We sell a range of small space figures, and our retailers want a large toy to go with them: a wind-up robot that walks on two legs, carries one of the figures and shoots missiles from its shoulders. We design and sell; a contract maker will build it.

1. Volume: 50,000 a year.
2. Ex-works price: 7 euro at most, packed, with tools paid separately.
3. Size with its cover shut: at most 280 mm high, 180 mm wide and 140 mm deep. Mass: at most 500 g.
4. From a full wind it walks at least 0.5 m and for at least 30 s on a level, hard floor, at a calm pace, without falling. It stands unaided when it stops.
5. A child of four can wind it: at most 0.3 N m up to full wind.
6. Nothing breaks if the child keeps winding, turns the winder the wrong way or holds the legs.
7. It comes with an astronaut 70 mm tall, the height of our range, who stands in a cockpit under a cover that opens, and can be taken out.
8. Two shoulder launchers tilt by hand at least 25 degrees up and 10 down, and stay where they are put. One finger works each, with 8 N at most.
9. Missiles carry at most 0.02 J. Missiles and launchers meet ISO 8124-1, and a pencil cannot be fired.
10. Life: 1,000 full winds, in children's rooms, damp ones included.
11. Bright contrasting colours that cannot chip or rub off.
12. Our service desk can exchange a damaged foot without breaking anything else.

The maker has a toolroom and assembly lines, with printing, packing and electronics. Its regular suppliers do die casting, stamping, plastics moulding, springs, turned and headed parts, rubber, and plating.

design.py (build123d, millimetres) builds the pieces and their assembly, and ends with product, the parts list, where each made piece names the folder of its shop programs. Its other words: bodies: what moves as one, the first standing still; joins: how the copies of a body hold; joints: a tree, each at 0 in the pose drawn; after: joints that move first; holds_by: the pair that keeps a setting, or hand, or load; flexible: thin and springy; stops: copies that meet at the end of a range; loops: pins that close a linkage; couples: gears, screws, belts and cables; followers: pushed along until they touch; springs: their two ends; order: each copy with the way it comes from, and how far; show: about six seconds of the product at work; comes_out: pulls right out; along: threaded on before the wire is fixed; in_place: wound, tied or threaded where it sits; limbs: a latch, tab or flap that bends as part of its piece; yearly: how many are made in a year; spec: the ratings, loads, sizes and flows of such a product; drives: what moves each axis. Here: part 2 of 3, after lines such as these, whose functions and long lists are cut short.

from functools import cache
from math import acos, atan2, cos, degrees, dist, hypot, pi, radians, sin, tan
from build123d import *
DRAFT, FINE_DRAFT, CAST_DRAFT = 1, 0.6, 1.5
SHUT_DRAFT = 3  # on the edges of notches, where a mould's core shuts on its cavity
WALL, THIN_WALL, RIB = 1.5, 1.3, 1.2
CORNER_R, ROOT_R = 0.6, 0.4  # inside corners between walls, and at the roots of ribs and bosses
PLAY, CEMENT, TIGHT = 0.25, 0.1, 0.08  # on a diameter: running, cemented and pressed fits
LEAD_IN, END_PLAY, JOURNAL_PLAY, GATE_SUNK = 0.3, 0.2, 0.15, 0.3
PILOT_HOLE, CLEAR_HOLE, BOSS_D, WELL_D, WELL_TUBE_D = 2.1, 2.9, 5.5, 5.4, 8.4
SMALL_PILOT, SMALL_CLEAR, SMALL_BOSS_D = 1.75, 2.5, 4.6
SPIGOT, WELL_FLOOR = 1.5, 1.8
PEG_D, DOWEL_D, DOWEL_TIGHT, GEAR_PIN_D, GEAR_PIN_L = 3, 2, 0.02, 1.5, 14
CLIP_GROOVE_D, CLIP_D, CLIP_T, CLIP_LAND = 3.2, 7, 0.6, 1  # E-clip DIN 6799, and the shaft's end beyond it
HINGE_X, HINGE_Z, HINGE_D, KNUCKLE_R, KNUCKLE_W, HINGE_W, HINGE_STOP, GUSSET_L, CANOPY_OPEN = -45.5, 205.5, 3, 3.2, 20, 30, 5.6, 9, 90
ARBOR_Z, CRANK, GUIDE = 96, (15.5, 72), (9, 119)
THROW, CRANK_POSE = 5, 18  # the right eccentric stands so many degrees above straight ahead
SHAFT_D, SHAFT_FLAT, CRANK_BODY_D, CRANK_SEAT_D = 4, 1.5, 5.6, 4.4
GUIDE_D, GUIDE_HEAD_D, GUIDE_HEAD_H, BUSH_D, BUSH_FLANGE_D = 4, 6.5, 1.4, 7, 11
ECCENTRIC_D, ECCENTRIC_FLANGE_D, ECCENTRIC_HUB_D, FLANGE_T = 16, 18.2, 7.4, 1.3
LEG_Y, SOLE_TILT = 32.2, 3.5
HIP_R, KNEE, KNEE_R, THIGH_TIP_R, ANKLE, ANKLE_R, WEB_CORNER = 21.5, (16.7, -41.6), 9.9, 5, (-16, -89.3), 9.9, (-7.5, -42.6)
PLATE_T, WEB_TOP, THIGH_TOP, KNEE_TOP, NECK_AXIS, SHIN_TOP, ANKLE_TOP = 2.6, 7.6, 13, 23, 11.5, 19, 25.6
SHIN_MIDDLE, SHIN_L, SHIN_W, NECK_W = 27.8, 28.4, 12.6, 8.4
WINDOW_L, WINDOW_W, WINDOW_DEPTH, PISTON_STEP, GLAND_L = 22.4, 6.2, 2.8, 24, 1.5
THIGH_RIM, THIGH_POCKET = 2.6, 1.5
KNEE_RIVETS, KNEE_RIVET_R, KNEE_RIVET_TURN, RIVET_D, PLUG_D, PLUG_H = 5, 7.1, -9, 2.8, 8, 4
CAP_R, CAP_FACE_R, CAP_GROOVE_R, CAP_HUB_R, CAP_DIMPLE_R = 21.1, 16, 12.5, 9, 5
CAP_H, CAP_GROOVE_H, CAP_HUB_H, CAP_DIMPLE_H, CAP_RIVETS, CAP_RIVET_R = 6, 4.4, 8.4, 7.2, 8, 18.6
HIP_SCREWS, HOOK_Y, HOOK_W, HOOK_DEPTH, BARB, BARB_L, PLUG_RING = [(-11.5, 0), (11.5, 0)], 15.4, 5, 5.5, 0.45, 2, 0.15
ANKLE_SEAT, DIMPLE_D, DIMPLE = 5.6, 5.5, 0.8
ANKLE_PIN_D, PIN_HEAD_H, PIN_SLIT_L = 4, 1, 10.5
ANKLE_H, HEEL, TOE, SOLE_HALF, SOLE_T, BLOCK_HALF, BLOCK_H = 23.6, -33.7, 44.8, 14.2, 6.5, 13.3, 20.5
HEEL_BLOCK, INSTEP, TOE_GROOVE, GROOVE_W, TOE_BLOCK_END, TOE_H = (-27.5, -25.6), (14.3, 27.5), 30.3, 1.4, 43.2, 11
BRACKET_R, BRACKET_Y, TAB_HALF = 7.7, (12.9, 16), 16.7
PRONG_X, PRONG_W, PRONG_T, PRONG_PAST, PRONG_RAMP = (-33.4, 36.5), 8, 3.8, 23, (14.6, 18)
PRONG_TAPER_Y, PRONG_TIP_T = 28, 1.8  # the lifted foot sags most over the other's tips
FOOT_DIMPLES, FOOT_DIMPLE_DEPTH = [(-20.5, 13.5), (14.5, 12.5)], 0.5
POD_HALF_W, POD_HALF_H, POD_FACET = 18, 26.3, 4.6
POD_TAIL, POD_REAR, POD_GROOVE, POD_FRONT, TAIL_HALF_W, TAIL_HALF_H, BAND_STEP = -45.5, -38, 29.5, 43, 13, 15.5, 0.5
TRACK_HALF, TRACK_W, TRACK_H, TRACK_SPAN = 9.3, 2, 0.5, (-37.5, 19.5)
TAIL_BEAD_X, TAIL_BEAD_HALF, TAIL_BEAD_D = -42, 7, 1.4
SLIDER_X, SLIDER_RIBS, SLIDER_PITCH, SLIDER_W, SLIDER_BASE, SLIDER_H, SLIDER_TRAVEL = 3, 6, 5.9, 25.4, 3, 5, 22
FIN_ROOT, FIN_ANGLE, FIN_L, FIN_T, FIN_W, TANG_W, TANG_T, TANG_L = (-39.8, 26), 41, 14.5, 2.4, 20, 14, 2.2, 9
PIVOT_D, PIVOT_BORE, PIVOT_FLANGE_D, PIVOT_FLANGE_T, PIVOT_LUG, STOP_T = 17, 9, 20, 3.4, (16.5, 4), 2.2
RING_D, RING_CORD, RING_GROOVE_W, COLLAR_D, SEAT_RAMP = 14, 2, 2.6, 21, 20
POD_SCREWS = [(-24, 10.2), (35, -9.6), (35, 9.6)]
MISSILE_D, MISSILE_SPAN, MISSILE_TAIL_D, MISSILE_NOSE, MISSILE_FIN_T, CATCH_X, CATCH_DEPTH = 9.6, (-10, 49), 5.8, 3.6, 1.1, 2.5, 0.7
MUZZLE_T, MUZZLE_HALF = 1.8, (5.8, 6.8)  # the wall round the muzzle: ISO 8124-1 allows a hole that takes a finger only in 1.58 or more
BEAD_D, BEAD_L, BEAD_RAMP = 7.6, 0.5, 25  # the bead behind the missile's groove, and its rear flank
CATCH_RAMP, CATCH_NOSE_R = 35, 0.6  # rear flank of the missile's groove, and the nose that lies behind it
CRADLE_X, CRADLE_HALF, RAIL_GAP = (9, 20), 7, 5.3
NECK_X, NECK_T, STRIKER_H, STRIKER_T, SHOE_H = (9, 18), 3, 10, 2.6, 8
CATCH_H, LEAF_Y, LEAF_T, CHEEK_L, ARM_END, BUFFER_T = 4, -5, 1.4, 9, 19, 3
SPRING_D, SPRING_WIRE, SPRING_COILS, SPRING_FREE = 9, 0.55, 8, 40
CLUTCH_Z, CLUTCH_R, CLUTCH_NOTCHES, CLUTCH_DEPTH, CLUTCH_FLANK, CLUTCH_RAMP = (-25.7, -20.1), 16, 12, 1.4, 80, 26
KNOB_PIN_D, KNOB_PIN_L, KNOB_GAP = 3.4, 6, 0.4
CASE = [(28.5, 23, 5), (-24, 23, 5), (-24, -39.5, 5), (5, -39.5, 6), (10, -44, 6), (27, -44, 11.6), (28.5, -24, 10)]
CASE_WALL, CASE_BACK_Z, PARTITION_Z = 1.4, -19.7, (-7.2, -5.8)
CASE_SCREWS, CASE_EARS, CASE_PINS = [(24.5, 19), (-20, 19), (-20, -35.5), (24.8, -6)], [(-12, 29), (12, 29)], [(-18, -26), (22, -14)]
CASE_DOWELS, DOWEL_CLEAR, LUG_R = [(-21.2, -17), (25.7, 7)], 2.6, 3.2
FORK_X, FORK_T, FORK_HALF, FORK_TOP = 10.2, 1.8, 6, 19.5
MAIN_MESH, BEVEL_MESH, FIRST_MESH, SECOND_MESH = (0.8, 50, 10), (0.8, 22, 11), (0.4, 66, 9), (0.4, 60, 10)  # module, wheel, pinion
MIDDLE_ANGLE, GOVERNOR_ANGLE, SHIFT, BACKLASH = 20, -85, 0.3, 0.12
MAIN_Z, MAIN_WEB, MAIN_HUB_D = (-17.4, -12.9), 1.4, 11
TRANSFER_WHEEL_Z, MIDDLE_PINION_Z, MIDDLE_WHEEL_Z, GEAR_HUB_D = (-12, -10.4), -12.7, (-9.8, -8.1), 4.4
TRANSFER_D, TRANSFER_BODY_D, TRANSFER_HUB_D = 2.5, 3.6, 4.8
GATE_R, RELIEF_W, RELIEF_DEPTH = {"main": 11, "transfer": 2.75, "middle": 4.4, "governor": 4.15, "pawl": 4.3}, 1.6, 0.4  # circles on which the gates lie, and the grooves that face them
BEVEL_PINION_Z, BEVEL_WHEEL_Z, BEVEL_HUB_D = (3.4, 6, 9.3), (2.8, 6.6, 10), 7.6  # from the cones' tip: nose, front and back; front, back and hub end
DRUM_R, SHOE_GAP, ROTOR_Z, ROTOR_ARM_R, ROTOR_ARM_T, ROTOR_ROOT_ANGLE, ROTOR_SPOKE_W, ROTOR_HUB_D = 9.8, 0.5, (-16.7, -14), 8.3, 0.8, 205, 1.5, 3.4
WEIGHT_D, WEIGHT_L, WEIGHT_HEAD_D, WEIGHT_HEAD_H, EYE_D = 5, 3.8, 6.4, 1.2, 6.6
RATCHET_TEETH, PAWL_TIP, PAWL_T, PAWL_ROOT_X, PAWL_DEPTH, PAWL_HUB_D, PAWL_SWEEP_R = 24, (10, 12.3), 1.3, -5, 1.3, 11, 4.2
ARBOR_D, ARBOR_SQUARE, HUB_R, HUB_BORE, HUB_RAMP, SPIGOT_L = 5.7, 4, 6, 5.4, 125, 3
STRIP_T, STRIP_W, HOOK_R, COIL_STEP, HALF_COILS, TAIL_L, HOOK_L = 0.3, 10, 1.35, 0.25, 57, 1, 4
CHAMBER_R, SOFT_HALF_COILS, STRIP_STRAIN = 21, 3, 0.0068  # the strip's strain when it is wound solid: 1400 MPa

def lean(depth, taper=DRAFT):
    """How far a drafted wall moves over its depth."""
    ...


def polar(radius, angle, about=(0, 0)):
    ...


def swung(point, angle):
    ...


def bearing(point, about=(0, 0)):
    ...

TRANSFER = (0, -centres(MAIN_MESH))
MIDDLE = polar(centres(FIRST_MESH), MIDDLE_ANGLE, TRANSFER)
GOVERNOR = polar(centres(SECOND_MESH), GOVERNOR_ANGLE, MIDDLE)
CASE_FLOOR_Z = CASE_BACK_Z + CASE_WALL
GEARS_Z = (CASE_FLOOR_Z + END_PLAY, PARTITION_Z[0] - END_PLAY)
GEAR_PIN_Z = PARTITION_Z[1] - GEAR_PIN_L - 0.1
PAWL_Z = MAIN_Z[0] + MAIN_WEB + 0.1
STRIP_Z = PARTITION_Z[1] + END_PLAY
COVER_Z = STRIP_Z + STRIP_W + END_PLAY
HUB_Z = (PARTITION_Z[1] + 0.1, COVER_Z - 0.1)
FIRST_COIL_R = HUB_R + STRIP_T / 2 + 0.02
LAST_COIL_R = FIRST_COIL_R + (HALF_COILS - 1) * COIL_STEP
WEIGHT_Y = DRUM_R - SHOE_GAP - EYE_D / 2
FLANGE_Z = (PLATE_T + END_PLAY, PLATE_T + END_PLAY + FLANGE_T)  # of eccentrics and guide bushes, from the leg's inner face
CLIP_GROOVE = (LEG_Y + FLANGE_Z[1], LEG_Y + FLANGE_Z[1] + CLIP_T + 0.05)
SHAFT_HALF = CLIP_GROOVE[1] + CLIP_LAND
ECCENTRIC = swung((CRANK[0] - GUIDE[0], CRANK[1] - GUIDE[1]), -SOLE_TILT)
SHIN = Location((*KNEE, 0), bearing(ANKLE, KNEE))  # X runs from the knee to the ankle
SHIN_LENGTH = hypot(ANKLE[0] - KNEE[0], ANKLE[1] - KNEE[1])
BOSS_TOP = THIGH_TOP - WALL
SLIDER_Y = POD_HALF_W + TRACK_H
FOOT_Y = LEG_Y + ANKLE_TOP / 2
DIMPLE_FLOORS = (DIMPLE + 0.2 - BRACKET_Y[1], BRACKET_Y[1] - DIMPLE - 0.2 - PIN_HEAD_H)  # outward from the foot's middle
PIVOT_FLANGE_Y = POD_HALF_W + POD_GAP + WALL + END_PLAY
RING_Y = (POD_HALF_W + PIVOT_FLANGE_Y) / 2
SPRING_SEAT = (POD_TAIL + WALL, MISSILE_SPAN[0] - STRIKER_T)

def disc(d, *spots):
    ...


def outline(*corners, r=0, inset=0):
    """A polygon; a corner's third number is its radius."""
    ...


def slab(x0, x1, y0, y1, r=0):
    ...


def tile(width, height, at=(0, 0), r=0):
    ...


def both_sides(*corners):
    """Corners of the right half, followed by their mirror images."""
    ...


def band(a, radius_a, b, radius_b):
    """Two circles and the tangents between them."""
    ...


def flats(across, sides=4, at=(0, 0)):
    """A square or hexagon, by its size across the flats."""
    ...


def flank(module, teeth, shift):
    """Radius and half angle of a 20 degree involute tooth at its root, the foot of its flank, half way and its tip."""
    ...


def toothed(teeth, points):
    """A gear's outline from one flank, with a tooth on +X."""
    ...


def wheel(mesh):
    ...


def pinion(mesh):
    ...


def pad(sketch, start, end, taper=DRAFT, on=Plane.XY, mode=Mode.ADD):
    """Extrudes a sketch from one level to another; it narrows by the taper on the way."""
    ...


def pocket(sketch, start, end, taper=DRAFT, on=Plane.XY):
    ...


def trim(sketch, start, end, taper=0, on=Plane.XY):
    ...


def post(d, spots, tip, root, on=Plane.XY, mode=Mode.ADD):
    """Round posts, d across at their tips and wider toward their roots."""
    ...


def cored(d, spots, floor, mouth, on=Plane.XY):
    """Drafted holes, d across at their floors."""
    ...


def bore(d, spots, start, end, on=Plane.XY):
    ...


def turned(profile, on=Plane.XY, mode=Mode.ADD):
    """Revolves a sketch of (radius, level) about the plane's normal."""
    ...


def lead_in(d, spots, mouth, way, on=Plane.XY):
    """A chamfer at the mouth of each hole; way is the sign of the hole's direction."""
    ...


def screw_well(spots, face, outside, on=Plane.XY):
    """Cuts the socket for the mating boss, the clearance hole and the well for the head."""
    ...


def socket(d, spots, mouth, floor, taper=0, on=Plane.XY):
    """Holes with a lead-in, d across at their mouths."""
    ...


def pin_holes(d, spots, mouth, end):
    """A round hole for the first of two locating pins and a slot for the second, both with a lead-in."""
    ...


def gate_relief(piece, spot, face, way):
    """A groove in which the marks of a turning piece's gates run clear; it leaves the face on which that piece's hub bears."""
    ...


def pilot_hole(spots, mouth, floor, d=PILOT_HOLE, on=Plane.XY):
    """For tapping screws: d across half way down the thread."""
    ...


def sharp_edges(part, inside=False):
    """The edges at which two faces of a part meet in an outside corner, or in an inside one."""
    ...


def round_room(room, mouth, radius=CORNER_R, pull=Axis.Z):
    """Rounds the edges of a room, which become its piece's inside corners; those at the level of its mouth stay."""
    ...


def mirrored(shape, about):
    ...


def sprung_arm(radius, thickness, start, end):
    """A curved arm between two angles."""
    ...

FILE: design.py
@cache
def make_motor_back():
    top, post_z = PARTITION_Z[0], MIDDLE_PINION_Z - END_PLAY
    with BuildPart() as case:
        pad(outline(*CASE), top, CASE_BACK_Z)
        fillet(case.edges().group_by(Axis.Z)[0], CORNER_R + CASE_WALL)
        with BuildPart(mode=Mode.SUBTRACT) as room:
            pad(outline(*CASE, inset=CASE_WALL), top, CASE_FLOOR_Z)
            post(SMALL_BOSS_D + 1.2, CASE_SCREWS, top, CASE_FLOOR_Z, mode=Mode.SUBTRACT)
            post(DOWEL_D + 1.6, CASE_DOWELS, top, CASE_FLOOR_Z, mode=Mode.SUBTRACT)
            round_room(room, top)
        # The middle gear's post, the governor's drum, and a ring that keeps the main gear in place until the arbor goes in
        pad(band(MIDDLE, GEAR_HUB_D / 2, polar(GEAR_HUB_D, GOVERNOR_ANGLE, MIDDLE), GEAR_HUB_D / 2), CASE_FLOOR_Z, post_z, FINE_DRAFT)
        post(2 * (DRUM_R + RIB), [GOVERNOR], post_z, CASE_FLOOR_Z)
        pad(slab(GOVERNOR[0], CASE[5][0], GOVERNOR[1], GOVERNOR[1] + 6), CASE_FLOOR_Z, post_z, FINE_DRAFT)
        with BuildPart(mode=Mode.SUBTRACT) as drum:
            post(2 * DRUM_R, [GOVERNOR], CASE_FLOOR_Z, post_z)
            round_room(drum, post_z)
        pad(disc(MAIN_HUB_D + 3.4) - disc(MAIN_HUB_D + 0.8), CASE_FLOOR_Z, MAIN_Z[0] - LEAD_IN, 15)
        pilot_hole(CASE_SCREWS, top, CASE_FLOOR_Z, SMALL_PILOT)
        for d, spot in ((ARBOR_D, (0, 0)), (TRANSFER_D, TRANSFER)):
            socket(d + JOURNAL_PLAY, [spot], CASE_FLOOR_Z, CASE_BACK_Z)
        # The gear pins are pressed down to the floors of blind seats
        pad(disc(GEAR_PIN_D + 2, MIDDLE, GOVERNOR), CASE_BACK_Z, GEAR_PIN_Z - 1, 5)
        for spot, mouth in ((MIDDLE, post_z), (GOVERNOR, CASE_FLOOR_Z)):
            socket(GEAR_PIN_D - DOWEL_TIGHT, [spot], mouth, GEAR_PIN_Z)
        for gear, spot in (("main", (0, 0)), ("transfer", TRANSFER), ("governor", GOVERNOR)):
            gate_relief(gear, spot, CASE_FLOOR_Z, -1)
        pin_holes(PEG_D + CEMENT, CASE_PINS, CASE_BACK_Z, CASE_FLOOR_Z)
        # Two dowels locate the motor's front
        pad(disc(DOWEL_D, *CASE_DOWELS), top, PARTITION_Z[1] + CASE_WALL, 0)
        chamfer(case.edges().group_by(Axis.Z)[-1], LEAD_IN)
    return case.part


@cache
def make_partition():
    """Lies between the gears and the spring, and closes the barrel. The two gear pins, whose tips it carries, locate it; the dowels pass clear."""
    back, front = PARTITION_Z
    with BuildPart() as plate:
        with BuildSketch(Plane.XY.offset(back)):
            add(outline(*CASE))
            for x, y in CASE_EARS:
                add(band((x, y - 8), 5, (x, y), 4))
        extrude(amount=front - back)
        socket(PAWL_HUB_D - 2.2, [(0, 0)], front, back)
        pin_holes(GEAR_PIN_D + CEMENT / 2, [GOVERNOR, MIDDLE], back, front)
        for d, spots in ((TRANSFER_BODY_D + 2 * END_PLAY, [TRANSFER]), (DOWEL_CLEAR, CASE_DOWELS)):
            socket(d, spots, back, front)
        gate_relief("middle", MIDDLE, back, 1)
        bore(SMALL_CLEAR, CASE_SCREWS, back, front)
        bore(CLEAR_HOLE, CASE_EARS, back, front)
    return plate.part


def hook_gap():
    """The gap in the barrel's wall by which the spring's outer hook leaves."""
    return slab(-CHAMBER_R - 3, 1 - CHAMBER_R, 0.9, 3.2)


@cache
def make_motor_front():
    """The spring's barrel, with the front bearings of arbor and transfer shaft, and two forks for the crankshaft.
    The spring is wound into it beforehand, and lies run down against its wall."""
    rim, top, shaft_y = PARTITION_Z[1], COVER_Z + THIN_WALL, TRANSFER[1]
    tower_r, slot_r, thicker = TRANSFER_BODY_D / 2 + WALL, (SHAFT_D + PLAY) / 2, lean(CRANK[0] - rim, FINE_DRAFT)
    slot = outline(*[(shaft_y + y, z) for y, z in both_sides((slot_r, CRANK[0]), (slot_r + 0.05, FORK_TOP - 1), (slot_r + 1, FORK_TOP + 0.5))])
    with BuildPart() as case:
        post(2 * (CHAMBER_R + THIN_WALL), [(0, 0)], top, rim)
        fillet(case.edges().group_by(Axis.Z)[-1], CORNER_R + THIN_WALL)
        pad(band(TRANSFER, tower_r, (0, -CHAMBER_R), tower_r), rim, top, FINE_DRAFT)
        pad(tile(2 * FORK_X + FORK_T, RIB + 0.2, (0, shaft_y - tower_r + 1)), rim, COVER_Z, FINE_DRAFT)
        for side in (-1, 1):
            pad(slab(side * (FORK_X - thicker), side * (FORK_X + FORK_T + thicker), shaft_y - FORK_HALF, shaft_y + FORK_HALF), rim, FORK_TOP, FINE_DRAFT)
        # Rounded where the web meets tower and forks, where the tower meets the barrel, and at the roots of the barrel's lugs
        upright = [edge for edge in sharp_edges(case.part, inside=True) if edge.length > STRIP_W / 2]
        fillet([edge for edge in upright if edge.center().Y < shaft_y or abs(edge.center().X) < FORK_X / 2], CORNER_R)
        with BuildSketch(Plane.XY.offset(rim)):
            for spot in (*CASE_SCREWS, *CASE_DOWELS):
                root = polar(CHAMBER_R - 1, bearing(spot)) if spot[1] > shaft_y else (-FORK_X - FORK_T, shaft_y - 3)
                add(band(spot, LUG_R, root, LUG_R))
            # A tab shuts the gear pins in
            add(slab(FORK_X + FORK_T / 2, GOVERNOR[0] + 2, GOVERNOR[1] - 2, -CHAMBER_R / 2, 1.5))
        extrude(amount=CASE_WALL)
        fillet([edge for edge in sharp_edges(case.part, inside=True).filter_by(GeomType.CIRCLE) if edge.center().Y > -CHAMBER_R / 2], CORNER_R)
        pocket(slot + disc(2 * slot_r, (shaft_y, CRANK[0])), -CHAMBER_R, CHAMBER_R, 0, Plane.YZ)
        with BuildPart(mode=Mode.SUBTRACT) as chamber:
            post(2 * CHAMBER_R, [(0, 0)], COVER_Z, rim)
            round_room(chamber, rim)
        pad(hook_gap(), COVER_Z, rim, -SHUT_DRAFT, mode=Mode.SUBTRACT)
        # A hollow spigot, on which the arbor's hub turns
        pad(disc(HUB_BORE - END_PLAY), COVER_Z, COVER_Z - SPIGOT_L, CAST_DRAFT)
        chamfer(case.edges().filter_by_position(Axis.Z, COVER_Z - SPIGOT_L - 0.01, COVER_Z - SPIGOT_L + 0.01), LEAD_IN)
        cored(HUB_BORE - 2 * WALL, [(0, 0)], COVER_Z - SPIGOT_L + THIN_WALL, top)
        cored(TRANSFER_BODY_D + JOURNAL_PLAY, [TRANSFER], top, rim)
        bore(SMALL_CLEAR, CASE_SCREWS, rim, rim + CASE_WALL)
        pin_holes(DOWEL_D + CEMENT, CASE_DOWELS, rim, rim + CASE_WALL)
    return case.part


def coil_radii():
    return [FIRST_COIL_R + k * COIL_STEP for k in range(HALF_COILS)]


@cache
def make_mainspring():
    """Half coils of growing radius, half wound. One hook lies behind the step of the arbor's hub, the other over the barrel's wall.
    Hardened strip with both ends annealed. Its coils are preset so that all lie solid at the same 1400 MPa and 0.21 N m;
    the rest of the clutch's torque then only pulls on the strip."""
    start_x, hook_x = FIRST_COIL_R - HOOK_R, -LAST_COIL_R - HOOK_R

    def edge(shift):
        with BuildLine() as line:
            Line((start_x - TAIL_L, HOOK_R + shift), (start_x, HOOK_R + shift))
            CenterArc((start_x, 0), HOOK_R + shift, 90, -90)
            for k, radius in enumerate(coil_radii()):
                CenterArc((COIL_STEP * (k % 2), 0), radius + shift, -180 * k, -180)
            CenterArc((hook_x, 0), HOOK_R - shift, 0, 180)
            Line((hook_x - HOOK_R + shift, 0), (hook_x - HOOK_R + shift, -HOOK_L))
        return line.edges()

    with BuildPart() as spring:
        with BuildSketch(Plane.XY.offset(STRIP_Z)):
            with BuildLine():
                add(edge(STRIP_T / 2) + edge(-STRIP_T / 2))
                Line((start_x - TAIL_L, HOOK_R - STRIP_T / 2), (start_x - TAIL_L, HOOK_R + STRIP_T / 2))
                Line((hook_x - HOOK_R - STRIP_T / 2, -HOOK_L), (hook_x - HOOK_R + STRIP_T / 2, -HOOK_L))
            make_face()
        extrude(amount=STRIP_W)
    return spring.part


def make_arbor():
    """Its hub is a snail: the step picks up the spring's hook at the first turn of the knob, and the ramp lifts the hook off if it is turned back past run down."""
    lip_r = HOOK_R - STRIP_T / 2 - 0.02
    lip_x = HUB_R - lip_r
    floor = (lip_x - TAIL_L - END_PLAY, lip_r)
    with BuildSketch() as snail:
        with BuildLine():
            rim = CenterArc((0, 0), HUB_R, HUB_RAMP, 360 - HUB_RAMP)
            lip = CenterArc((lip_x, 0), lip_r, 0, 90)
            Line(lip @ 1, floor)
            TangentArc(rim @ 0, floor, tangent=-(rim % 0))
        make_face()
    with BuildPart() as arbor:
        pad(snail.sketch, *HUB_Z, FINE_DRAFT)
        socket(HUB_BORE, [(0, 0)], HUB_Z[1], HUB_Z[0] + WALL, CAST_DRAFT)
        pad(flats(ARBOR_D + 2 * lean(HUB_Z[0] - PAWL_Z, FINE_DRAFT)), HUB_Z[0], PAWL_Z, FINE_DRAFT)
        pad(disc(ARBOR_D), PAWL_Z, CLUTCH_Z[1], FINE_DRAFT)
        pad(flats(ARBOR_SQUARE), CLUTCH_Z[1], CLUTCH_Z[0], 0)
        pad(disc(KNOB_PIN_D), CLUTCH_Z[0], CLUTCH_Z[0] - KNOB_PIN_L, FINE_DRAFT)
        chamfer(arbor.edges().group_by(Axis.Z)[0], 2 * LEAD_IN)
    return arbor.part


def pawl_gates():
    """They are sunk in the face that slides on the main gear, and run in a groove of it."""
    return [(0, side * GATE_R["pawl"]) for side in (-1, 1)]


def make_pawl():
    """Two straight arms push the main gear clockwise, and click over its ratchet while the spring is wound.
    Their spokes sweep out of the hub without a notch, since one arm may drop in alone and then holds all the torque."""
    tip_x, outer = PAWL_TIP
    inner, spoke_w, waist = outer - PAWL_T, 3, PAWL_HUB_D / 2 + LEAD_IN
    square = ARBOR_D + 2 * lean(GEARS_Z[1] - PAWL_Z, FINE_DRAFT) + 0.05
    arm = [(PAWL_ROOT_X, waist, PAWL_SWEEP_R), (PAWL_ROOT_X, inner, 0.8), (tip_x, inner), (tip_x, outer), (PAWL_ROOT_X - spoke_w, outer, 2), (PAWL_ROOT_X - spoke_w, waist), (PAWL_ROOT_X, -waist, PAWL_SWEEP_R)]
    with BuildPart() as pawl:
        with BuildSketch(Plane.XY.offset(PAWL_Z)):
            add(outline(*arm, *[(-x, -y, *rest) for x, y, *rest in arm]))
        extrude(amount=MAIN_Z[1] - PAWL_Z)
        pad(disc(PAWL_HUB_D), PAWL_Z, GEARS_Z[1], FINE_DRAFT)
        pad(flats(square), GEARS_Z[1], PAWL_Z, FINE_DRAFT, mode=Mode.SUBTRACT)
        pocket(disc(RELIEF_W, *pawl_gates()), PAWL_Z, PAWL_Z + GATE_SUNK, 15)
    return pawl.part


@cache
def make_main_gear():
    root, tip = (PAWL_TIP[0] + 0.05, PAWL_TIP[1] + 0.05), (PAWL_TIP[0] + 0.05, PAWL_TIP[1] - PAWL_DEPTH)
    with BuildPart() as gear:
        pad(wheel(MAIN_MESH), *MAIN_Z, 0)
        pad(disc(MAIN_HUB_D), MAIN_Z[0], GEARS_Z[0], 0)
        pocket(outline(*[swung(point, k * 360 / RATCHET_TEETH) for k in range(RATCHET_TEETH) for point in (tip, root)]), MAIN_Z[1], MAIN_Z[0] + MAIN_WEB, 0)
        socket(ARBOR_D + JOURNAL_PLAY, [(0, 0)], MAIN_Z[0] + MAIN_WEB, GEARS_Z[0])
        gate_relief("pawl", (0, 0), MAIN_Z[0] + MAIN_WEB, -1)
    return gear.part


@cache
def make_transfer_gear():
    """A low ring takes its thrust, so that the gate's mark stands clear."""
    with BuildPart() as gear:
        pad(pinion(MAIN_MESH), GEARS_Z[0] + GATE_SUNK, TRANSFER_WHEEL_Z[0], 0)
        pad(wheel(FIRST_MESH), *TRANSFER_WHEEL_Z, 0)
        pad(disc(GEAR_HUB_D), GEARS_Z[0] + GATE_SUNK, GEARS_Z[0], 0)
        pad(disc(TRANSFER_HUB_D), TRANSFER_WHEEL_Z[1], GEARS_Z[1])
        socket(TRANSFER_D - TIGHT, [(0, 0)], GEARS_Z[1], GEARS_Z[0])
    return gear.part


@cache
def make_middle_gear():
    with BuildPart() as gear:
        pad(pinion(FIRST_MESH), MIDDLE_PINION_Z, MIDDLE_WHEEL_Z[0], 0)
        pad(wheel(SECOND_MESH), *MIDDLE_WHEEL_Z, 0)
        pad(disc(GEAR_HUB_D), MIDDLE_WHEEL_Z[1], GEARS_Z[1])
        bore(GEAR_PIN_D + JOURNAL_PLAY, [(0, 0)], MIDDLE_PINION_Z, GEARS_Z[1])
    return gear.part


def weight_spots():
    return [(0, WEIGHT_Y), (0, -WEIGHT_Y)]


@cache
def make_governor_pinion():
    """Two sprung arms trail a weight each. They run clear of the drum up to 22 crank turns a minute, so the governor takes nothing from a weak spring.
    Above that their eyes rub, and hold the crank at 28, or under 35 with an oily drum: from about 45 the body would rock itself over."""
    with BuildPart() as rotor:
        with BuildSketch(Plane.XY.offset(ROTOR_Z[0])):
            with PolarLocations(0, 2):
                add(sprung_arm(ROTOR_ARM_R, ROTOR_ARM_T, 95, ROTOR_ROOT_ANGLE))
            add(disc(EYE_D, *weight_spots()))
        extrude(amount=ROTOR_Z[1] - ROTOR_Z[0])
        pad(Rot(Z=ROTOR_ROOT_ANGLE) * tile(2 * ROTOR_ARM_R + ROTOR_ARM_T - 0.1, ROTOR_SPOKE_W, r=0.5), ROTOR_Z[1], GEARS_Z[0] + 2 * GATE_SUNK, 0)
        socket(WEIGHT_D - TIGHT, weight_spots(), ROTOR_Z[1], ROTOR_Z[0])
        pad(disc(ROTOR_HUB_D), GEARS_Z[0], ROTOR_Z[1], 0)
        pad(pinion(SECOND_MESH), ROTOR_Z[1], GEARS_Z[1], 0)
        bore(GEAR_PIN_D + JOURNAL_PLAY, [(0, 0)], *GEARS_Z)
    return rotor.part


def make_governor_weight():
    """A steel slug of 0.9 g, pressed into its eye up to its head."""
    with BuildPart() as weight:
        pad(disc(WEIGHT_D), 0, -WEIGHT_L, 0)
        chamfer(weight.edges().group_by(Axis.Z)[0], LEAD_IN)
        pad(disc(WEIGHT_HEAD_D), 0, WEIGHT_HEAD_H, 0)
    return weight.part


def bevel_teeth(teeth, mate, shift, front, back):
    """Bevel teeth between two levels from the pitch cone's tip; they have the form of a spur gear on the back cone."""
    module = BEVEL_MESH[0]
    pitch_r, depth, cone = module * teeth / 2, module * mate / 2, atan2(teeth, mate)
    rises = [(r - pitch_r / cos(cone), half * r) for r, half in flank(module, teeth / cos(cone), shift)]
    points = [(pitch_r + rise * cos(cone), depth - rise * sin(cone), width) for rise, width in rises]
    with BuildPart(mode=Mode.PRIVATE) as gear:
        loft([Pos(Z=level) * toothed(teeth, [(level * r / z, 0.97 * width / r) for r, z, width in points]) for level in (front, back)], ruled=True)
        trim(disc(2 * points[-1][0]), back, front, 1)
    return gear.part


@cache
def make_bevel_pinion():
    """Pressed on up to the transfer shaft's shoulder, which sets the mesh."""
    nose, front, back = BEVEL_PINION_Z
    with BuildPart() as gear:
        add(bevel_teeth(BEVEL_MESH[2], BEVEL_MESH[1], SHIFT, front, back))
        pad(disc(GEAR_HUB_D + 0.2), front, nose)
        socket(TRANSFER_D - TIGHT, [(0, 0)], back, nose)
    return gear.part


@cache
def make_bevel_wheel():
    """It passes freely over the crankshaft's end, and is pressed on the thicker seat up to the shoulder, which sets the mesh."""
    front, back, hub_end = BEVEL_WHEEL_Z
    with BuildPart() as gear:
        add(bevel_teeth(BEVEL_MESH[1], BEVEL_MESH[2], -SHIFT, front, back))
        pad(disc(BEVEL_HUB_D), back, hub_end)
        socket(CRANK_SEAT_D - TIGHT, [(0, 0)], front, hub_end)
    return gear.part


def rod(d, start, end):
    with BuildPart() as part:
        pad(disc(d), start, end, 0)
        chamfer(part.edges().filter_by(GeomType.CIRCLE), d / 10)
    return part.part


def stepped(*steps):
    """The half section of a shaft with chamfered ends, from (diameter, start, end) of each step."""
    corners = [(d / 2, z) for d, start, end in steps for z in (start, end)]
    (first_r, start), (last_r, end) = corners[0], corners[-1]
    return [(0, start), (first_r - LEAD_IN, start), (first_r, start + LEAD_IN), *corners[1:-1], (last_r, end - LEAD_IN), (last_r - LEAD_IN, end), (0, end)]


def clip_groove(side):
    pocket(disc(2 * SHAFT_D) - disc(CLIP_GROOVE_D), side * CLIP_GROOVE[0], side * CLIP_GROOVE[1], 0)


def transfer_profile():
    shoulder = CRANK[0] - BEVEL_PINION_Z[2]
    return stepped((TRANSFER_D, CASE_BACK_Z, GEARS_Z[1]), (TRANSFER_BODY_D, GEARS_Z[1], shoulder), (TRANSFER_D, shoulder, CRANK[0] - BEVEL_PINION_Z[0]))


def make_transfer_shaft():
    """Knurled under its two gears, which are pressed up to its shoulders."""
    with BuildPart() as shaft:
        turned(outline(*transfer_profile()))
    return shaft.part


def crank_profile():
    """Z points to the robot's right. The body's shoulder and the bevel wheel's hub lie between the forks."""
    front, hub_end = BEVEL_WHEEL_Z[0], BEVEL_WHEEL_Z[2]
    return stepped((SHAFT_D, -SHAFT_HALF, END_PLAY - hub_end), (CRANK_SEAT_D, END_PLAY - hub_end, -front), (CRANK_BODY_D, -front, hub_end), (SHAFT_D, hub_end, SHAFT_HALF))


def shaft_end(grow=0):
    """Section of the crankshaft's right end, with its one flat."""
    with BuildSketch() as sketch:
        Circle((SHAFT_D + grow) / 2)
        split(bisect_by=Plane.YZ.offset(-SHAFT_FLAT - grow / 2))
    return sketch.sketch


def make_crankshaft():
    """Knurled under the bevel wheel. Each end has one flat, on opposite sides, so the eccentrics go on only half a turn apart; an E-clip keeps each on."""
    with BuildPart() as shaft:
        turned(outline(*crank_profile()))
        for side in (-1, 1):
            pocket(slab(-side * SHAFT_D, -side * SHAFT_FLAT, -SHAFT_D, SHAFT_D), side * (LEG_Y - END_PLAY), side * SHAFT_HALF, 0)
            clip_groove(side)
    return shaft.part


def make_hinge_pin():
    """Knurled in the eye that it enters last."""
    return rod(HINGE_D, 0, HINGE_W)


def guide_profile():
    """Z points to the robot's right."""
    return stepped((GUIDE_D, -SHAFT_HALF, CLIP_GROOVE[0]), (GUIDE_HEAD_D, CLIP_GROOVE[0], CLIP_GROOVE[0] + GUIDE_HEAD_H))


def make_guide_rod():
    """It is pushed through both hips and the closed torso; its head and an E-clip keep the bushes on."""
    with BuildPart() as guide:
        turned(outline(*guide_profile()))
        clip_groove(-1)
    return guide.part


def make_eccentric():
    """Greased. The shaft is at the origin, and Z is the leg's."""
    centre = (THROW, 0)
    with BuildPart() as eccentric:
        pad(disc(ECCENTRIC_D, centre), FLANGE_Z[0], -END_PLAY, 0)
        chamfer(eccentric.edges().group_by(Axis.Z)[0], LEAD_IN)
        pad(disc(ECCENTRIC_FLANGE_D, centre), *FLANGE_Z, 0)
        with BuildSketch(mode=Mode.PRIVATE) as hollow:
            add(disc(ECCENTRIC_D - 2 * WALL, centre))
            Circle(ECCENTRIC_HUB_D / 2 + 0.2, mode=Mode.SUBTRACT)
            fillet(hollow.vertices().filter_by_position(Axis.X, -THROW, THROW), 0.8)
        pocket(hollow.sketch, -END_PLAY, FLANGE_Z[0] - 0.2, 0)
        pocket(shaft_end(-TIGHT), -END_PLAY, FLANGE_Z[1], 0)
        pocket(shaft_end(LEAD_IN), -END_PLAY, LEAD_IN - END_PLAY, 45)
    return eccentric.part


def make_guide_bush():
    """Greased. It turns on the guide rod and rolls in the leg's slot, and its flange keeps the leg on."""
    with BuildPart() as bush:
        pad(disc(BUSH_D), FLANGE_Z[0], -END_PLAY, 0)
        chamfer(bush.edges().group_by(Axis.Z)[0], LEAD_IN)
        pad(disc(BUSH_FLANGE_D), *FLANGE_Z, 0)
        socket(GUIDE_D + JOURNAL_PLAY, [(0, 0)], -END_PLAY, FLANGE_Z[1])
    return bush.part


# ---- Legs and feet

def leg_plans(inset=0):
    """Outline and height of each part of the leg: web, thigh, knee, neck, shin and ankle."""
    def touch(centre, radius, way):
        spread = degrees(acos(radius / hypot(WEB_CORNER[0] - centre[0], WEB_CORNER[1] - centre[1])))
        return polar(radius - inset, bearing(WEB_CORNER, centre) + way * spread, centre)

    web = outline(touch((0, 0), HIP_R - 0.3, -1), (WEB_CORNER[0] + inset * 1.1, WEB_CORNER[1], 6 + inset), touch(ANKLE, ANKLE_R - 0.3, 1), ANKLE, KNEE, (0, 0))
    with BuildSketch() as ankle:
        radius = ANKLE_R - inset
        with BuildLine():
            arch = ThreePointArc(*[polar(radius, angle, ANKLE) for angle in (0, 90, 180)])
            Polyline(arch @ 1, (ANKLE[0] - radius, ANKLE[1] - ANKLE_SEAT + inset), (ANKLE[0] + radius, ANKLE[1] - ANKLE_SEAT + inset), arch @ 0)
        make_face()
    return [(web, WEB_TOP),
            (band((0, 0), HIP_R - inset, KNEE, THIGH_TIP_R - inset), THIGH_TOP),
            (disc(2 * (KNEE_R - inset), KNEE), KNEE_TOP),
            (SHIN * slab(0, SHIN_LENGTH, inset - NECK_W / 2, NECK_W / 2 - inset), NECK_AXIS + NECK_W / 2),
            (SHIN * tile(SHIN_L - 2 * inset, SHIN_W - 2 * inset, (SHIN_MIDDLE, 0), 1), SHIN_TOP - (WINDOW_DEPTH if inset else 0)),
            (ankle.sketch, ANKLE_TOP)]


@cache
def leg_form(inset=0):
    with BuildPart() as form:
        for (plan, top), edge_r in zip(leg_plans(inset), (0, 0, 0.7, NECK_W / 2 - 0.6 - inset, 0.6, 0.8)):
            with BuildPart() as part:
                pad(plan, PLATE_T, top - inset)
                crown = part.edges().group_by(Axis.Z)[-1]
                if edge_r > 1:
                    fillet(crown.sort_by(SortBy.LENGTH)[-2:], edge_r)
                elif edge_r and not inset:
                    fillet(crown, edge_r)
    return form.part


def rivet(at, facing=(0, 0, 1)):
    with BuildSketch() as head:
        with BuildLine():
            rim = Polyline((0, RIVET_D / 3.5), (0, -0.6), (RIVET_D / 2, -0.6), (RIVET_D / 2, -0.1))
            TangentArc(rim @ 0, rim @ 1, tangent=(1, 0))
        make_face()
    turned(head.sketch, Plane(at, z_dir=facing))


def ankle_eye():
    """Oblong, so that the barbs of the ankle's pin pass it."""
    radius = (ANKLE_PIN_D + CEMENT) / 2
    return band(polar(BARB, 180, ANKLE), radius, polar(BARB, 0, ANKLE), radius)


def hook_slots(grow=0):
    """The slots for the hip cap's two hooks, with room for them to bend inward."""
    with BuildSketch() as slots:
        with PolarLocations(0, 2):
            add(slab(-(HOOK_W + PLAY) / 2 - grow, (HOOK_W + PLAY) / 2 + grow, HOOK_Y - RIB - BARB - PLAY - grow, HOOK_Y + grow))
    return slots.sketch


def thigh_panel(grow=0):
    """The sunk panel between hip and knee."""
    with BuildSketch() as panel:
        add(band((0, 0), HIP_R - THIGH_RIM + grow, KNEE, THIGH_TIP_R - THIGH_RIM + grow))
        add([disc(2 * (HIP_R - grow) + 1), disc(2 * (KNEE_R - grow) + 2, KNEE)], mode=Mode.SUBTRACT)
    return panel.sketch

@cache
def make_right_outer_leg():
    floor, window_x = SHIN_TOP - WINDOW_DEPTH, (SHIN_MIDDLE - WINDOW_L / 2, SHIN_MIDDLE + WINDOW_L / 2)
    with BuildPart() as leg:
        add(leg_form())
        fillet(sharp_edges(leg.part, inside=True), ROOT_R)  # the creases between the leg's parts are no notches
        pocket(thigh_panel(), THIGH_TOP, THIGH_TOP - THIGH_POCKET, 0)
        # The shin's window shows a piston rod and its cylinder
        pocket(SHIN * tile(WINDOW_L, WINDOW_W, (SHIN_MIDDLE, 0), 0.6), SHIN_TOP, floor, 3)
        for d, start, end in ((WINDOW_W - 1.4, window_x[0] - 0.3, PISTON_STEP - GLAND_L), (WINDOW_W - 2.2, PISTON_STEP - GLAND_L, PISTON_STEP), (WINDOW_W - 0.8, PISTON_STEP, window_x[1] + 0.3)):
            pad(disc(d, (0, floor - 0.3)), start, end, 0, Plane(SHIN * Plane.YZ.location))
        for k in range(KNEE_RIVETS):
            rivet((*polar(KNEE_RIVET_R, KNEE_RIVET_TURN + k * 360 / KNEE_RIVETS, KNEE), KNEE_TOP))
        # The room inside, less what stands in it
        with BuildPart(mode=Mode.SUBTRACT) as room:
            add(leg_form(WALL))
            pocket(thigh_panel(WALL), THIGH_TOP, BOSS_TOP - THIGH_POCKET + 0.1, 0)
            post(PLUG_D + 2.8, [KNEE], BOSS_TOP - SPIGOT, KNEE_TOP, mode=Mode.SUBTRACT)
            post(WELL_TUBE_D, HIP_SCREWS, BOSS_TOP - SPIGOT, THIGH_TOP, mode=Mode.SUBTRACT)
            pad(hook_slots(RIB), THIGH_TOP - HOOK_DEPTH, THIGH_TOP, -FINE_DRAFT, mode=Mode.SUBTRACT)
            pad(band(ANKLE, ANKLE_PIN_D, (ANKLE[0], ANKLE[1] - ANKLE_SEAT), ANKLE_PIN_D), PLATE_T, ANKLE_TOP, -FINE_DRAFT, mode=Mode.SUBTRACT)
            round_room(room, PLATE_T)
        bore(BOSS_D + PLAY, [*HIP_SCREWS, KNEE], BOSS_TOP - SPIGOT, BOSS_TOP)
        bore(CLEAR_HOLE, [*HIP_SCREWS, KNEE], BOSS_TOP, THIGH_TOP)
        cored(PLUG_D - 1.6, [KNEE], THIGH_TOP, KNEE_TOP - PLUG_H)
        cored(PLUG_D, [KNEE], KNEE_TOP - PLUG_H, KNEE_TOP)
        lead_in(PLUG_D + 0.4, [KNEE], KNEE_TOP, -1)
        pad(hook_slots(), THIGH_TOP - HOOK_DEPTH, THIGH_TOP, -FINE_DRAFT, mode=Mode.SUBTRACT)
        pad(ankle_eye(), ANKLE_TOP, PLATE_T, -FINE_DRAFT, mode=Mode.SUBTRACT)
    return leg.part


def make_left_outer_leg():
    return mirrored(make_right_outer_leg(), Plane.XY)


@cache
def make_right_inner_leg():
    reach = THROW + 1
    slot = band(polar(reach, bearing(ECCENTRIC)), (BUSH_D + PLAY) / 2, polar(-reach, bearing(ECCENTRIC)), (BUSH_D + PLAY) / 2)
    with BuildPart() as leg:
        with BuildSketch():
            add([plan for plan, top in leg_plans()])
        extrude(amount=PLATE_T)
        # Screw bosses, the guide slot and the eccentric's bearing
        post(BOSS_D, [*HIP_SCREWS, KNEE], BOSS_TOP, PLATE_T)
        pilot_hole([*HIP_SCREWS, KNEE], BOSS_TOP, WALL)
        pocket(slot, 0, PLATE_T, 0)
        bore(ECCENTRIC_D + PLAY, [ECCENTRIC], 0, PLATE_T)
        pocket(ankle_eye(), 0, PLATE_T, 0)
    return leg.part


def make_left_inner_leg():
    return mirrored(make_right_inner_leg(), Plane.XY)


def cap_profile(inset):
    if inset:
        return outline((0, 0), (CAP_R - 1.3 * inset, 0), (CAP_FACE_R - 0.2 * inset, CAP_H - inset), (CAP_GROOVE_R + inset, CAP_H - inset), (CAP_GROOVE_R + inset - 0.3, CAP_GROOVE_H - inset),
                       (CAP_HUB_R - inset, CAP_GROOVE_H - inset), (CAP_HUB_R - inset - 0.4, CAP_DIMPLE_H - inset), (0, CAP_DIMPLE_H - inset))
    return outline((0, 0), (CAP_R, 0), (CAP_R - 0.1, 0.9), (CAP_FACE_R, CAP_H, 1), (CAP_GROOVE_R, CAP_H, 0.4), (CAP_GROOVE_R - 0.3, CAP_GROOVE_H), (CAP_HUB_R + 0.3, CAP_GROOVE_H),
                   (CAP_HUB_R, CAP_HUB_H, 1), (CAP_DIMPLE_R + 0.2, CAP_HUB_H, 0.5), (CAP_DIMPLE_R - 0.2, CAP_DIMPLE_H), (0, CAP_DIMPLE_H))


@cache
def make_hip_cap():
    rivet_z = 0.9 + (CAP_H - 0.9) * (CAP_R - CAP_RIVET_R) / (CAP_R - CAP_FACE_R)
    inner, tip, catch_z = HOOK_Y - RIB, HOOK_Y + BARB, -HOOK_DEPTH - 0.05
    hook = [(inner - 0.1, CAP_H - 1), (inner, catch_z - BARB_L), (HOOK_Y - 0.2, catch_z - BARB_L), (tip, catch_z - 0.6), (tip, catch_z - 0.2), (HOOK_Y, catch_z), (HOOK_Y, 0), (tip, 0), (tip + 0.1, CAP_H - 1.2)]
    with BuildPart() as cap:
        turned(cap_profile(0))
        for k in range(CAP_RIVETS):
            angle = k * 360 / CAP_RIVETS
            rivet((*polar(CAP_RIVET_R, angle), rivet_z - 0.25), (*polar(0.7, angle), 1))
        turned(cap_profile(WALL), mode=Mode.SUBTRACT)
        # Two hooks snap into the leg; a blade under the rim lifts the cap off its screws
        for side in (-1, 1):
            pad(outline(*[(side * y, z) for y, z in hook]), -HOOK_W / 2, HOOK_W / 2, 0, Plane.YZ)
    return cap.part


def make_knee_plug():
    """Soft, so that a pick pulls it off the knee's screw."""
    radius, top = PLUG_D / 2, PLUG_H - 0.4
    rings = [(radius + proud, z + rise) for z in (0.9, 2) for proud, rise in ((0, -0.5), (PLUG_RING, 0), (0, 0.4))]
    with BuildPart() as plug:
        turned(outline((0, 0), (radius - LEAD_IN, 0), *rings, (radius, top, 0.7), (0, top)))
        cored(PLUG_D - 2 * WALL, [(0, 0)], top - WALL, 0)
    return plug.part


@cache
def foot_form(inset=0):
    seat_z, groove = ANKLE_H - ANKLE_SEAT - inset, (TOE_GROOVE - GROOVE_W / 2, TOE_GROOVE + GROOVE_W / 2)
    seat_x, top, reach = ANKLE_R + 0.05 + inset, BLOCK_H - inset, 2 * SOLE_HALF
    side_view = outline((HEEL_BLOCK[0] - 0.8 + inset, 0), (groove[0] + 0.2 - inset, 0), (groove[0] - inset, TOE_H - 0.5 - inset), (INSTEP[1] - inset / 2, TOE_H - 0.5 - inset), (INSTEP[0] - inset / 3, top),
                        (seat_x + 0.1, top), (seat_x, seat_z), (-seat_x, seat_z), (-seat_x - 0.1, top), (HEEL_BLOCK[1] + inset, top))
    with BuildPart() as form:
        pad(slab(HEEL, TOE, inset - BLOCK_HALF, BLOCK_HALF - inset), 0, BLOCK_H, FINE_DRAFT)
        trim(side_view, -reach, reach, on=Plane.XZ)
        pad(slab(HEEL + inset, TOE - inset, inset - SOLE_HALF, SOLE_HALF - inset, 0.8), 0, SOLE_T - inset, 2)
        pad(slab(groove[1] - 0.2 + inset, TOE_BLOCK_END - inset, inset - BLOCK_HALF - 0.2, BLOCK_HALF + 0.2 - inset, 1), 0, TOE_H - inset, 2)
        if inset:
            pad(tile(2 * (BRACKET_R - inset), 2 * (BRACKET_Y[1] - inset)), 0, seat_z - 1)
    return form.part


@cache
def make_right_foot():
    """+Y is the inner side, where two prongs reach under the robot's middle."""
    tip_y, foot_r = FOOT_Y + PRONG_PAST, BRACKET_R + 0.6
    prong_side = outline((0, 0), (tip_y, 0), (tip_y, PRONG_TIP_T), (PRONG_TAPER_Y, PRONG_T), (PRONG_RAMP[1], PRONG_T), (PRONG_RAMP[0], SOLE_T - 0.2), (0, SOLE_T - 0.2))
    with BuildPart() as foot:
        add(foot_form())
        pad(tile(2 * foot_r, 2 * TAB_HALF, r=0.5), 0, SOLE_T + 0.1, 2)
        for side in (-1, 1):
            with BuildPart():
                pad(slab(-2 * foot_r, 2 * foot_r, side * BRACKET_Y[0], side * BRACKET_Y[1]), 0, ANKLE_H + foot_r, FINE_DRAFT)
                trim(band((0, 0), foot_r - 0.3, (0, ANKLE_H), BRACKET_R), -2 * TAB_HALF, 2 * TAB_HALF, on=Plane.XZ)
            pad(tile(GROOVE_W, 1.2, (TOE_GROOVE, side * SOLE_HALF)), 0, TOE_H, -2, mode=Mode.SUBTRACT)
        for x, blend in zip(PRONG_X, (7, 0)):
            root = [(x + PRONG_W, SOLE_HALF - 0.4, blend), (x + PRONG_W + blend + 1, SOLE_HALF - 0.4), (x + PRONG_W + blend + 1, SOLE_HALF - 2)] if blend else [(x + PRONG_W, SOLE_HALF - 2)]
            with BuildPart():
                pad(outline((x, SOLE_HALF - 2), (x, tip_y, 2.5), (x + PRONG_W, tip_y, 2.5), *root), 0, SOLE_T, 6)
                trim(prong_side, HEEL - 1, TOE, on=Plane.YZ)
        # Cored from below, with ribs across
        with BuildPart(mode=Mode.SUBTRACT) as room:
            add(foot_form(WALL))
            for x in (-ANKLE_R - 5, ANKLE_R + 8):
                pad(tile(RIB, 2 * TAB_HALF, (x, 0)), 0.5, BLOCK_H, -FINE_DRAFT, mode=Mode.SUBTRACT)
            round_room(room, 0)
        for x in PRONG_X:
            pocket(slab(x + 2.2, x + PRONG_W - 2.2, SOLE_HALF - 0.2, PRONG_RAMP[1] - 0.6, 1), 0, PRONG_T - 1.3, 3)
        bore(ANKLE_PIN_D, [(0, ANKLE_H)], -TAB_HALF, TAB_HALF, Plane.XZ)
        for side, floor in zip((-1, 1), DIMPLE_FLOORS):
            bore(DIMPLE_D, [(0, ANKLE_H)], floor, side * TAB_HALF, Plane.XZ)
        bore(DIMPLE_D, FOOT_DIMPLES, FOOT_DIMPLE_DEPTH - BLOCK_HALF, -SOLE_HALF, Plane.XZ)
    return foot.part


def make_left_foot():
    return mirrored(make_right_foot(), Plane.XZ)


def make_ankle_pin():
    """Its head is the floor of the outer dimple. Its split end snaps through the inner bracket, and is pinched to take it out."""
    radius, catch_z, head_z = (ANKLE_PIN_D - CEMENT) / 2, DIMPLE_FLOORS[0] - CEMENT, DIMPLE_FLOORS[1]
    end, barb_r = catch_z - BARB_L + 0.4, radius + BARB - 0.05
    with BuildPart() as pin:
        turned(outline((0, catch_z), (barb_r, catch_z), (barb_r, catch_z - 0.3), (radius - LEAD_IN, end), (0, end)))
        trim(tile(2 * ANKLE_PIN_D, 2 * RIB), end, catch_z)
        pad(disc(2 * radius), catch_z, head_z, 0)
        pad(disc(DIMPLE_D - CEMENT), head_z, head_z + PIN_HEAD_H, 0)
        pocket(band((0, end - 1), RIB / 2, (0, end + PIN_SLIT_L), RIB / 2), -ANKLE_PIN_D, ANKLE_PIN_D, 0, Plane.XZ)
    return pin.part


# ---- Pods

def pod_section(half_w, half_h, facet):
    """The upper half of a section across the barrel."""
    return outline(*both_sides((half_w, 0), (half_w - lean(half_h - facet), half_h - facet), (half_w - lean(half_h - facet) - facet, half_h)))


@cache
def pod_form(inset=0):
    """The upper half of a pod as a solid, or the room that lies so far inside its skin."""
    half_w, half_h, facet, notch = POD_HALF_W - inset, POD_HALF_H - inset, POD_FACET - 0.6 * inset, 1.1
    rows = [(POD_TAIL + inset, POD_HALF_W - TAIL_HALF_W, POD_HALF_H - TAIL_HALF_H), (POD_REAR + inset / 2, 0, 0)]
    if inset:
        rows += [(POD_GROOVE - 3, 0, 0), (POD_GROOVE - 1, BAND_STEP + 0.2, BAND_STEP + 0.2), (POD_FRONT - inset, BAND_STEP + 0.2, BAND_STEP + 0.2)]
    else:
        rows += [(POD_GROOVE - notch, 0, 0), (POD_GROOVE, notch, notch), (POD_GROOVE + notch, BAND_STEP, BAND_STEP), (POD_FRONT - 1, BAND_STEP, BAND_STEP), (POD_FRONT, BAND_STEP + 1, BAND_STEP + 1)]
    with BuildPart() as form:
        loft([Plane.YZ.offset(x) * pod_section(half_w - in_w, half_h - in_h, facet) for x, in_w, in_h in rows], ruled=True)
        trim(slab(POD_TAIL + inset, POD_FRONT - inset, -POD_HALF_H, POD_HALF_H), 0, POD_HALF_H + 1, DRAFT)
    return form.part


def pivot_profile():
    """The pivot, with the friction ring's groove and the flange: (radius, level along Y)."""
    inner, radius, flange_r, end, half = PIVOT_BORE / 2, PIVOT_D / 2, PIVOT_FLANGE_D / 2, PIVOT_FLANGE_Y + PIVOT_FLANGE_T, RING_GROOVE_W / 2
    groove = [(radius, RING_Y - half - 0.05), (RING_D / 2, RING_Y - half + 0.05), (RING_D / 2, RING_Y + half - 0.05), (radius, RING_Y + half + 0.05)]
    flange = [(radius, PIVOT_FLANGE_Y), (flange_r - LEAD_IN, PIVOT_FLANGE_Y + 0.08), (flange_r, PIVOT_FLANGE_Y + 0.5), (flange_r, end - 0.15), (inner, end)]
    return outline((inner, POD_HALF_W - 1), (radius, POD_HALF_W - 1), *groove, *flange)


ACROSS = Plane((0, 0, 0), x_dir=(0, 0, -1), z_dir=(0, 1, 0))


def track_rail():
    """Section of one of the two rails on which the slider runs: (across, up)."""
    foot, crest = 0.5 - POD_HALF_W, lean(TRACK_HALF) - POD_HALF_W - TRACK_H
    return outline((foot, TRACK_HALF - TRACK_W * 0.7), (crest, TRACK_HALF - TRACK_W / 4), (crest, TRACK_HALF + TRACK_W / 4), (foot, TRACK_HALF + TRACK_W * 0.7))


def key_slots():
    """The cross in the cradles, which only the missile's shank passes: nothing thicker than 1.9 reaches the striker."""
    span, width = MISSILE_D + PLAY, MISSILE_FIN_T + PLAY
    with BuildSketch() as cross:
        Rectangle(span, width)
        add(outline(*both_sides((width / 2 + lean(span / 2, FINE_DRAFT), 0), (width / 2, span / 2))))
    return cross.sketch


def muzzle_pad():
    """Section of the pad that thickens the front wall from inside, where the muzzle goes through it."""
    (crest, foot), face_x, wall_x = MUZZLE_HALF, POD_FRONT - MUZZLE_T, POD_FRONT - WALL + CEMENT
    return outline((face_x, -crest), (wall_x, -foot), (wall_x, foot), (face_x, crest))


def neck_slot():
    return slab(NECK_X[0] - SLIDER_TRAVEL, NECK_X[1] + LEAD_IN, -NECK_T / 2 - END_PLAY, NECK_T / 2 + END_PLAY)


def tang_slot():
    return tile(TANG_T + CEMENT, TANG_W + CEMENT, (FIN_ROOT[0], 0))


@cache
def pod_half(upper):
    """Drawn as an upper half of the right pod; the lower half is its mirror image, with wells in place of bosses."""
    deep, rail = POD_HALF_H, (POD_TAIL, MISSILE_SPAN[0] + 5)
    bead_y = POD_HALF_W - (POD_HALF_W - TAIL_HALF_W) * (TAIL_BEAD_X - POD_REAR) / (POD_TAIL - POD_REAR)
    with BuildPart() as half:
        add(pod_form())
        pad(track_rail(), *TRACK_SPAN, 0, Plane.YZ)
        pad(disc(TAIL_BEAD_D, (TAIL_BEAD_X, 0.4 - bead_y)), 0, TAIL_BEAD_HALF)
        # The room inside, less what stands in it
        with BuildPart(mode=Mode.SUBTRACT) as room:
            add(pod_form(WALL))
            round_room(room, 0)
            post(BOSS_D if upper else WELL_TUBE_D, POD_SCREWS, 0, deep, mode=Mode.SUBTRACT)
            pad(slab(ARM_END, ARM_END + BUFFER_T, -POD_HALF_W, WALL + STRIKER_T + 0.6 - POD_HALF_W), 0, deep, -FINE_DRAFT, mode=Mode.SUBTRACT)
            pad(slab(POD_REAR + 2.5, rail[1], -RIB / 2 + 0.1, RIB / 2 - 0.1), RAIL_GAP, deep, -FINE_DRAFT, mode=Mode.SUBTRACT)
            for x in CRADLE_X:
                pad(tile(RIB - 0.2, 2 * CRADLE_HALF, (x, 0)), 0, deep, -FINE_DRAFT, mode=Mode.SUBTRACT)
            pad(slab(POD_TAIL, SPRING_SEAT[0] + 2.5, SPRING_D / 2 + 0.4, SPRING_D / 2 + 0.4 + RIB), 0, deep, -FINE_DRAFT, mode=Mode.SUBTRACT)
            pad(slab(POD_TAIL, SPRING_SEAT[0] + 2.5, -SPRING_D / 2 - 0.4, -SPRING_D / 2 - 0.4 - RIB), 0, deep, -FINE_DRAFT, mode=Mode.SUBTRACT)
            round_room(room, 0, ROOT_R)
            pad(muzzle_pad(), 0, deep, -DRAFT, mode=Mode.SUBTRACT)
        with BuildPart():
            turned(pivot_profile(), ACROSS)
            pad(slab(PIVOT_D / 2, PIVOT_LUG[0], PIVOT_FLANGE_Y + 2 * END_PLAY, PIVOT_FLANGE_Y + PIVOT_FLANGE_T - END_PLAY), 0, PIVOT_LUG[1], FINE_DRAFT)
            split(bisect_by=Plane.XY)
        bore(PIVOT_BORE, [(0, 0)], POD_HALF_W - 2 * WALL, PIVOT_FLANGE_Y, ACROSS)
        bore(MISSILE_D + 2 * PLAY, [(0, 0)], POD_GROOVE, POD_FRONT, Plane.YZ)
        pocket(key_slots(), CRADLE_X[0] - 2, CRADLE_X[1] + 2, 0, Plane.YZ)
        pocket(neck_slot(), POD_HALF_W - 2 * WALL, POD_HALF_W, 0, Plane.XZ)
        pocket(tang_slot(), FIN_ROOT[1] - TANG_L, deep + 1, 0)
        if upper:
            pad(disc(BOSS_D, *POD_SCREWS), 0, -SPIGOT, 0)
            pilot_hole(POD_SCREWS, -SPIGOT, deep - 2 * WALL - 1.4)
        else:
            screw_well(POD_SCREWS, 0, deep)
    return half.part


def make_right_pod_top():
    return pod_half(True)


def make_right_pod_bottom():
    return mirrored(pod_half(False), Plane.XY)


def make_left_pod_top():
    return mirrored(make_right_pod_top(), Plane.XZ)


def make_left_pod_bottom():
    return mirrored(make_right_pod_bottom(), Plane.XZ)


def make_fin():
    """Drawn in the place of the upper fin, with Z across the pod."""
    x, y = FIN_ROOT
    tail_slope = (POD_HALF_H - TAIL_HALF_H) / (POD_REAR - POD_TAIL)
    on_tail = lambda u: (u, POD_HALF_H - (POD_REAR - u) * tail_slope + 0.02)
    tip = polar(FIN_L, 180 - FIN_ANGLE, FIN_ROOT)
    blade = outline(on_tail(x - TANG_T / 2), on_tail(x + TANG_T / 2 + 0.5), (x + TANG_T / 2, y + 0.7), (*polar(FIN_T / 2 - 0.2, 90 - FIN_ANGLE, tip), 0.8), (*polar(FIN_T / 2 - 0.2, 270 - FIN_ANGLE, tip), 0.8), (x - TANG_T / 2 - 0.8, y - 0.3))
    with BuildPart() as fin:
        for way in (-1, 1):
            pad(blade, 0, way * FIN_W / 2, FINE_DRAFT)
            pad(slab(x - TANG_T / 2, x + TANG_T / 2, y - TANG_L + 1, y, 0.4), 0, way * TANG_W / 2, FINE_DRAFT)
    return fin.part


@cache
def slider_form():
    """Z points outward from the pod's wall."""
    length = SLIDER_RIBS * SLIDER_PITCH
    with BuildSketch() as ribs:
        with BuildLine():
            for k in range(SLIDER_RIBS):
                start = -length / 2 + k * SLIDER_PITCH
                ThreePointArc((start, SLIDER_BASE), (start + SLIDER_PITCH / 2, SLIDER_H), (start + SLIDER_PITCH, SLIDER_BASE))
            Polyline((length / 2, SLIDER_BASE), (length / 2, 0), (-length / 2, 0), (-length / 2, SLIDER_BASE))
        make_face()
    with BuildPart() as form:
        pad(tile(length - 0.02, SLIDER_W, r=0.8), 0, SLIDER_H + 1, 2)
        trim(ribs.sketch, -SLIDER_W, SLIDER_W, on=Plane.XZ)
    return form.part


def shoe_span():
    """The striker's shoe fills the slider's hollow from end to end."""
    half = SLIDER_RIBS * SLIDER_PITCH / 2 - WALL - CEMENT
    return SLIDER_X - half, SLIDER_X + half


def make_slider():
    floor = SLIDER_BASE - RIB
    with BuildPart() as slider:
        add(slider_form())
        # Hollow behind, with two ribs between which the striker's shoe is cemented
        with BuildPart(mode=Mode.SUBTRACT):
            pad(tile(SLIDER_RIBS * SLIDER_PITCH - 2 * WALL, SLIDER_W - 2 * WALL, r=1), 0, floor, 1)
            for side in (-1, 1):
                pad(tile(SLIDER_W * 2, RIB, (0, side * (SHOE_H + CEMENT + RIB) / 2)), floor, LEAD_IN, 5, mode=Mode.SUBTRACT)
    return slider.part


def make_striker():
    """The missile's tail lies between a leaf and a cheek, and flies off when the arm hits the buffer in the pod.
    The pod's wall runs in the groove between arm and shoe, and the slider is cemented on the shoe before the pod is shut.
    Drawn in the right pod's place."""
    face, wall_y, spigot_l, edge_y = MISSILE_SPAN[0], WALL + PLAY - POD_HALF_W, 6, SPRING_D / 2 + 0.5
    body = outline((face - STRIKER_T, wall_y, 1), (ARM_END, wall_y, CORNER_R), (ARM_END, wall_y + STRIKER_T), (face, wall_y + STRIKER_T, 2), (face, edge_y), (face - STRIKER_T, edge_y))
    spigot_half, shoe_y = SPRING_D / 2 - SPRING_WIRE - 0.5, (RIB - SLIDER_BASE - SLIDER_Y + CEMENT / 2, -POD_HALF_W - END_PLAY)
    nose_y, cheek_y = -BEAD_D / 2 + CATCH_DEPTH - CATCH_NOSE_R, MISSILE_TAIL_D / 2 + 0.05
    with BuildSketch() as jaws:
        add(outline((face - 1, LEAF_Y + 1), (face, LEAF_Y + 1), (face, LEAF_Y, 0.6), (CATCH_X, LEAF_Y), (CATCH_X, LEAF_Y - LEAF_T), (face, LEAF_Y - LEAF_T, 0.6), (face, LEAF_Y - LEAF_T - 1), (face - 1, LEAF_Y - LEAF_T - 1)))
        add(band((CATCH_X, nose_y), CATCH_NOSE_R, (CATCH_X, LEAF_Y - LEAF_T + CATCH_NOSE_R), CATCH_NOSE_R))
        add(outline((face - 1, cheek_y), (face + CHEEK_L - 1.5, cheek_y), (face + CHEEK_L, cheek_y + 0.7), (face + CHEEK_L, edge_y - 0.1), (face - 1, edge_y - 0.1)))
    with BuildPart() as striker:
        for way in (-1, 1):
            pad(slab(*shoe_span(), *shoe_y), 0, way * SHOE_H / 2, FINE_DRAFT)
        chamfer([edge for level in (0, -1) for edge in striker.edges().group_by(Axis.Z)[level]], 0.4)
        pad(jaws.sketch, -CATCH_H / 2, CATCH_H / 2, 0)
        for way in (-1, 1):
            pad(body, 0, way * STRIKER_H / 2, FINE_DRAFT)
            pad(outline((face - 1, -spigot_half), (face - 1, spigot_half), (face - STRIKER_T - spigot_l, spigot_half, 1.5), (face - STRIKER_T - spigot_l, -spigot_half, 1.5)), 0, way * WALL / 2, 0)
        pad(slab(*NECK_X, shoe_y[1] - 1, wall_y + 1), -NECK_T / 2, NECK_T / 2, 0)
    return striker.part
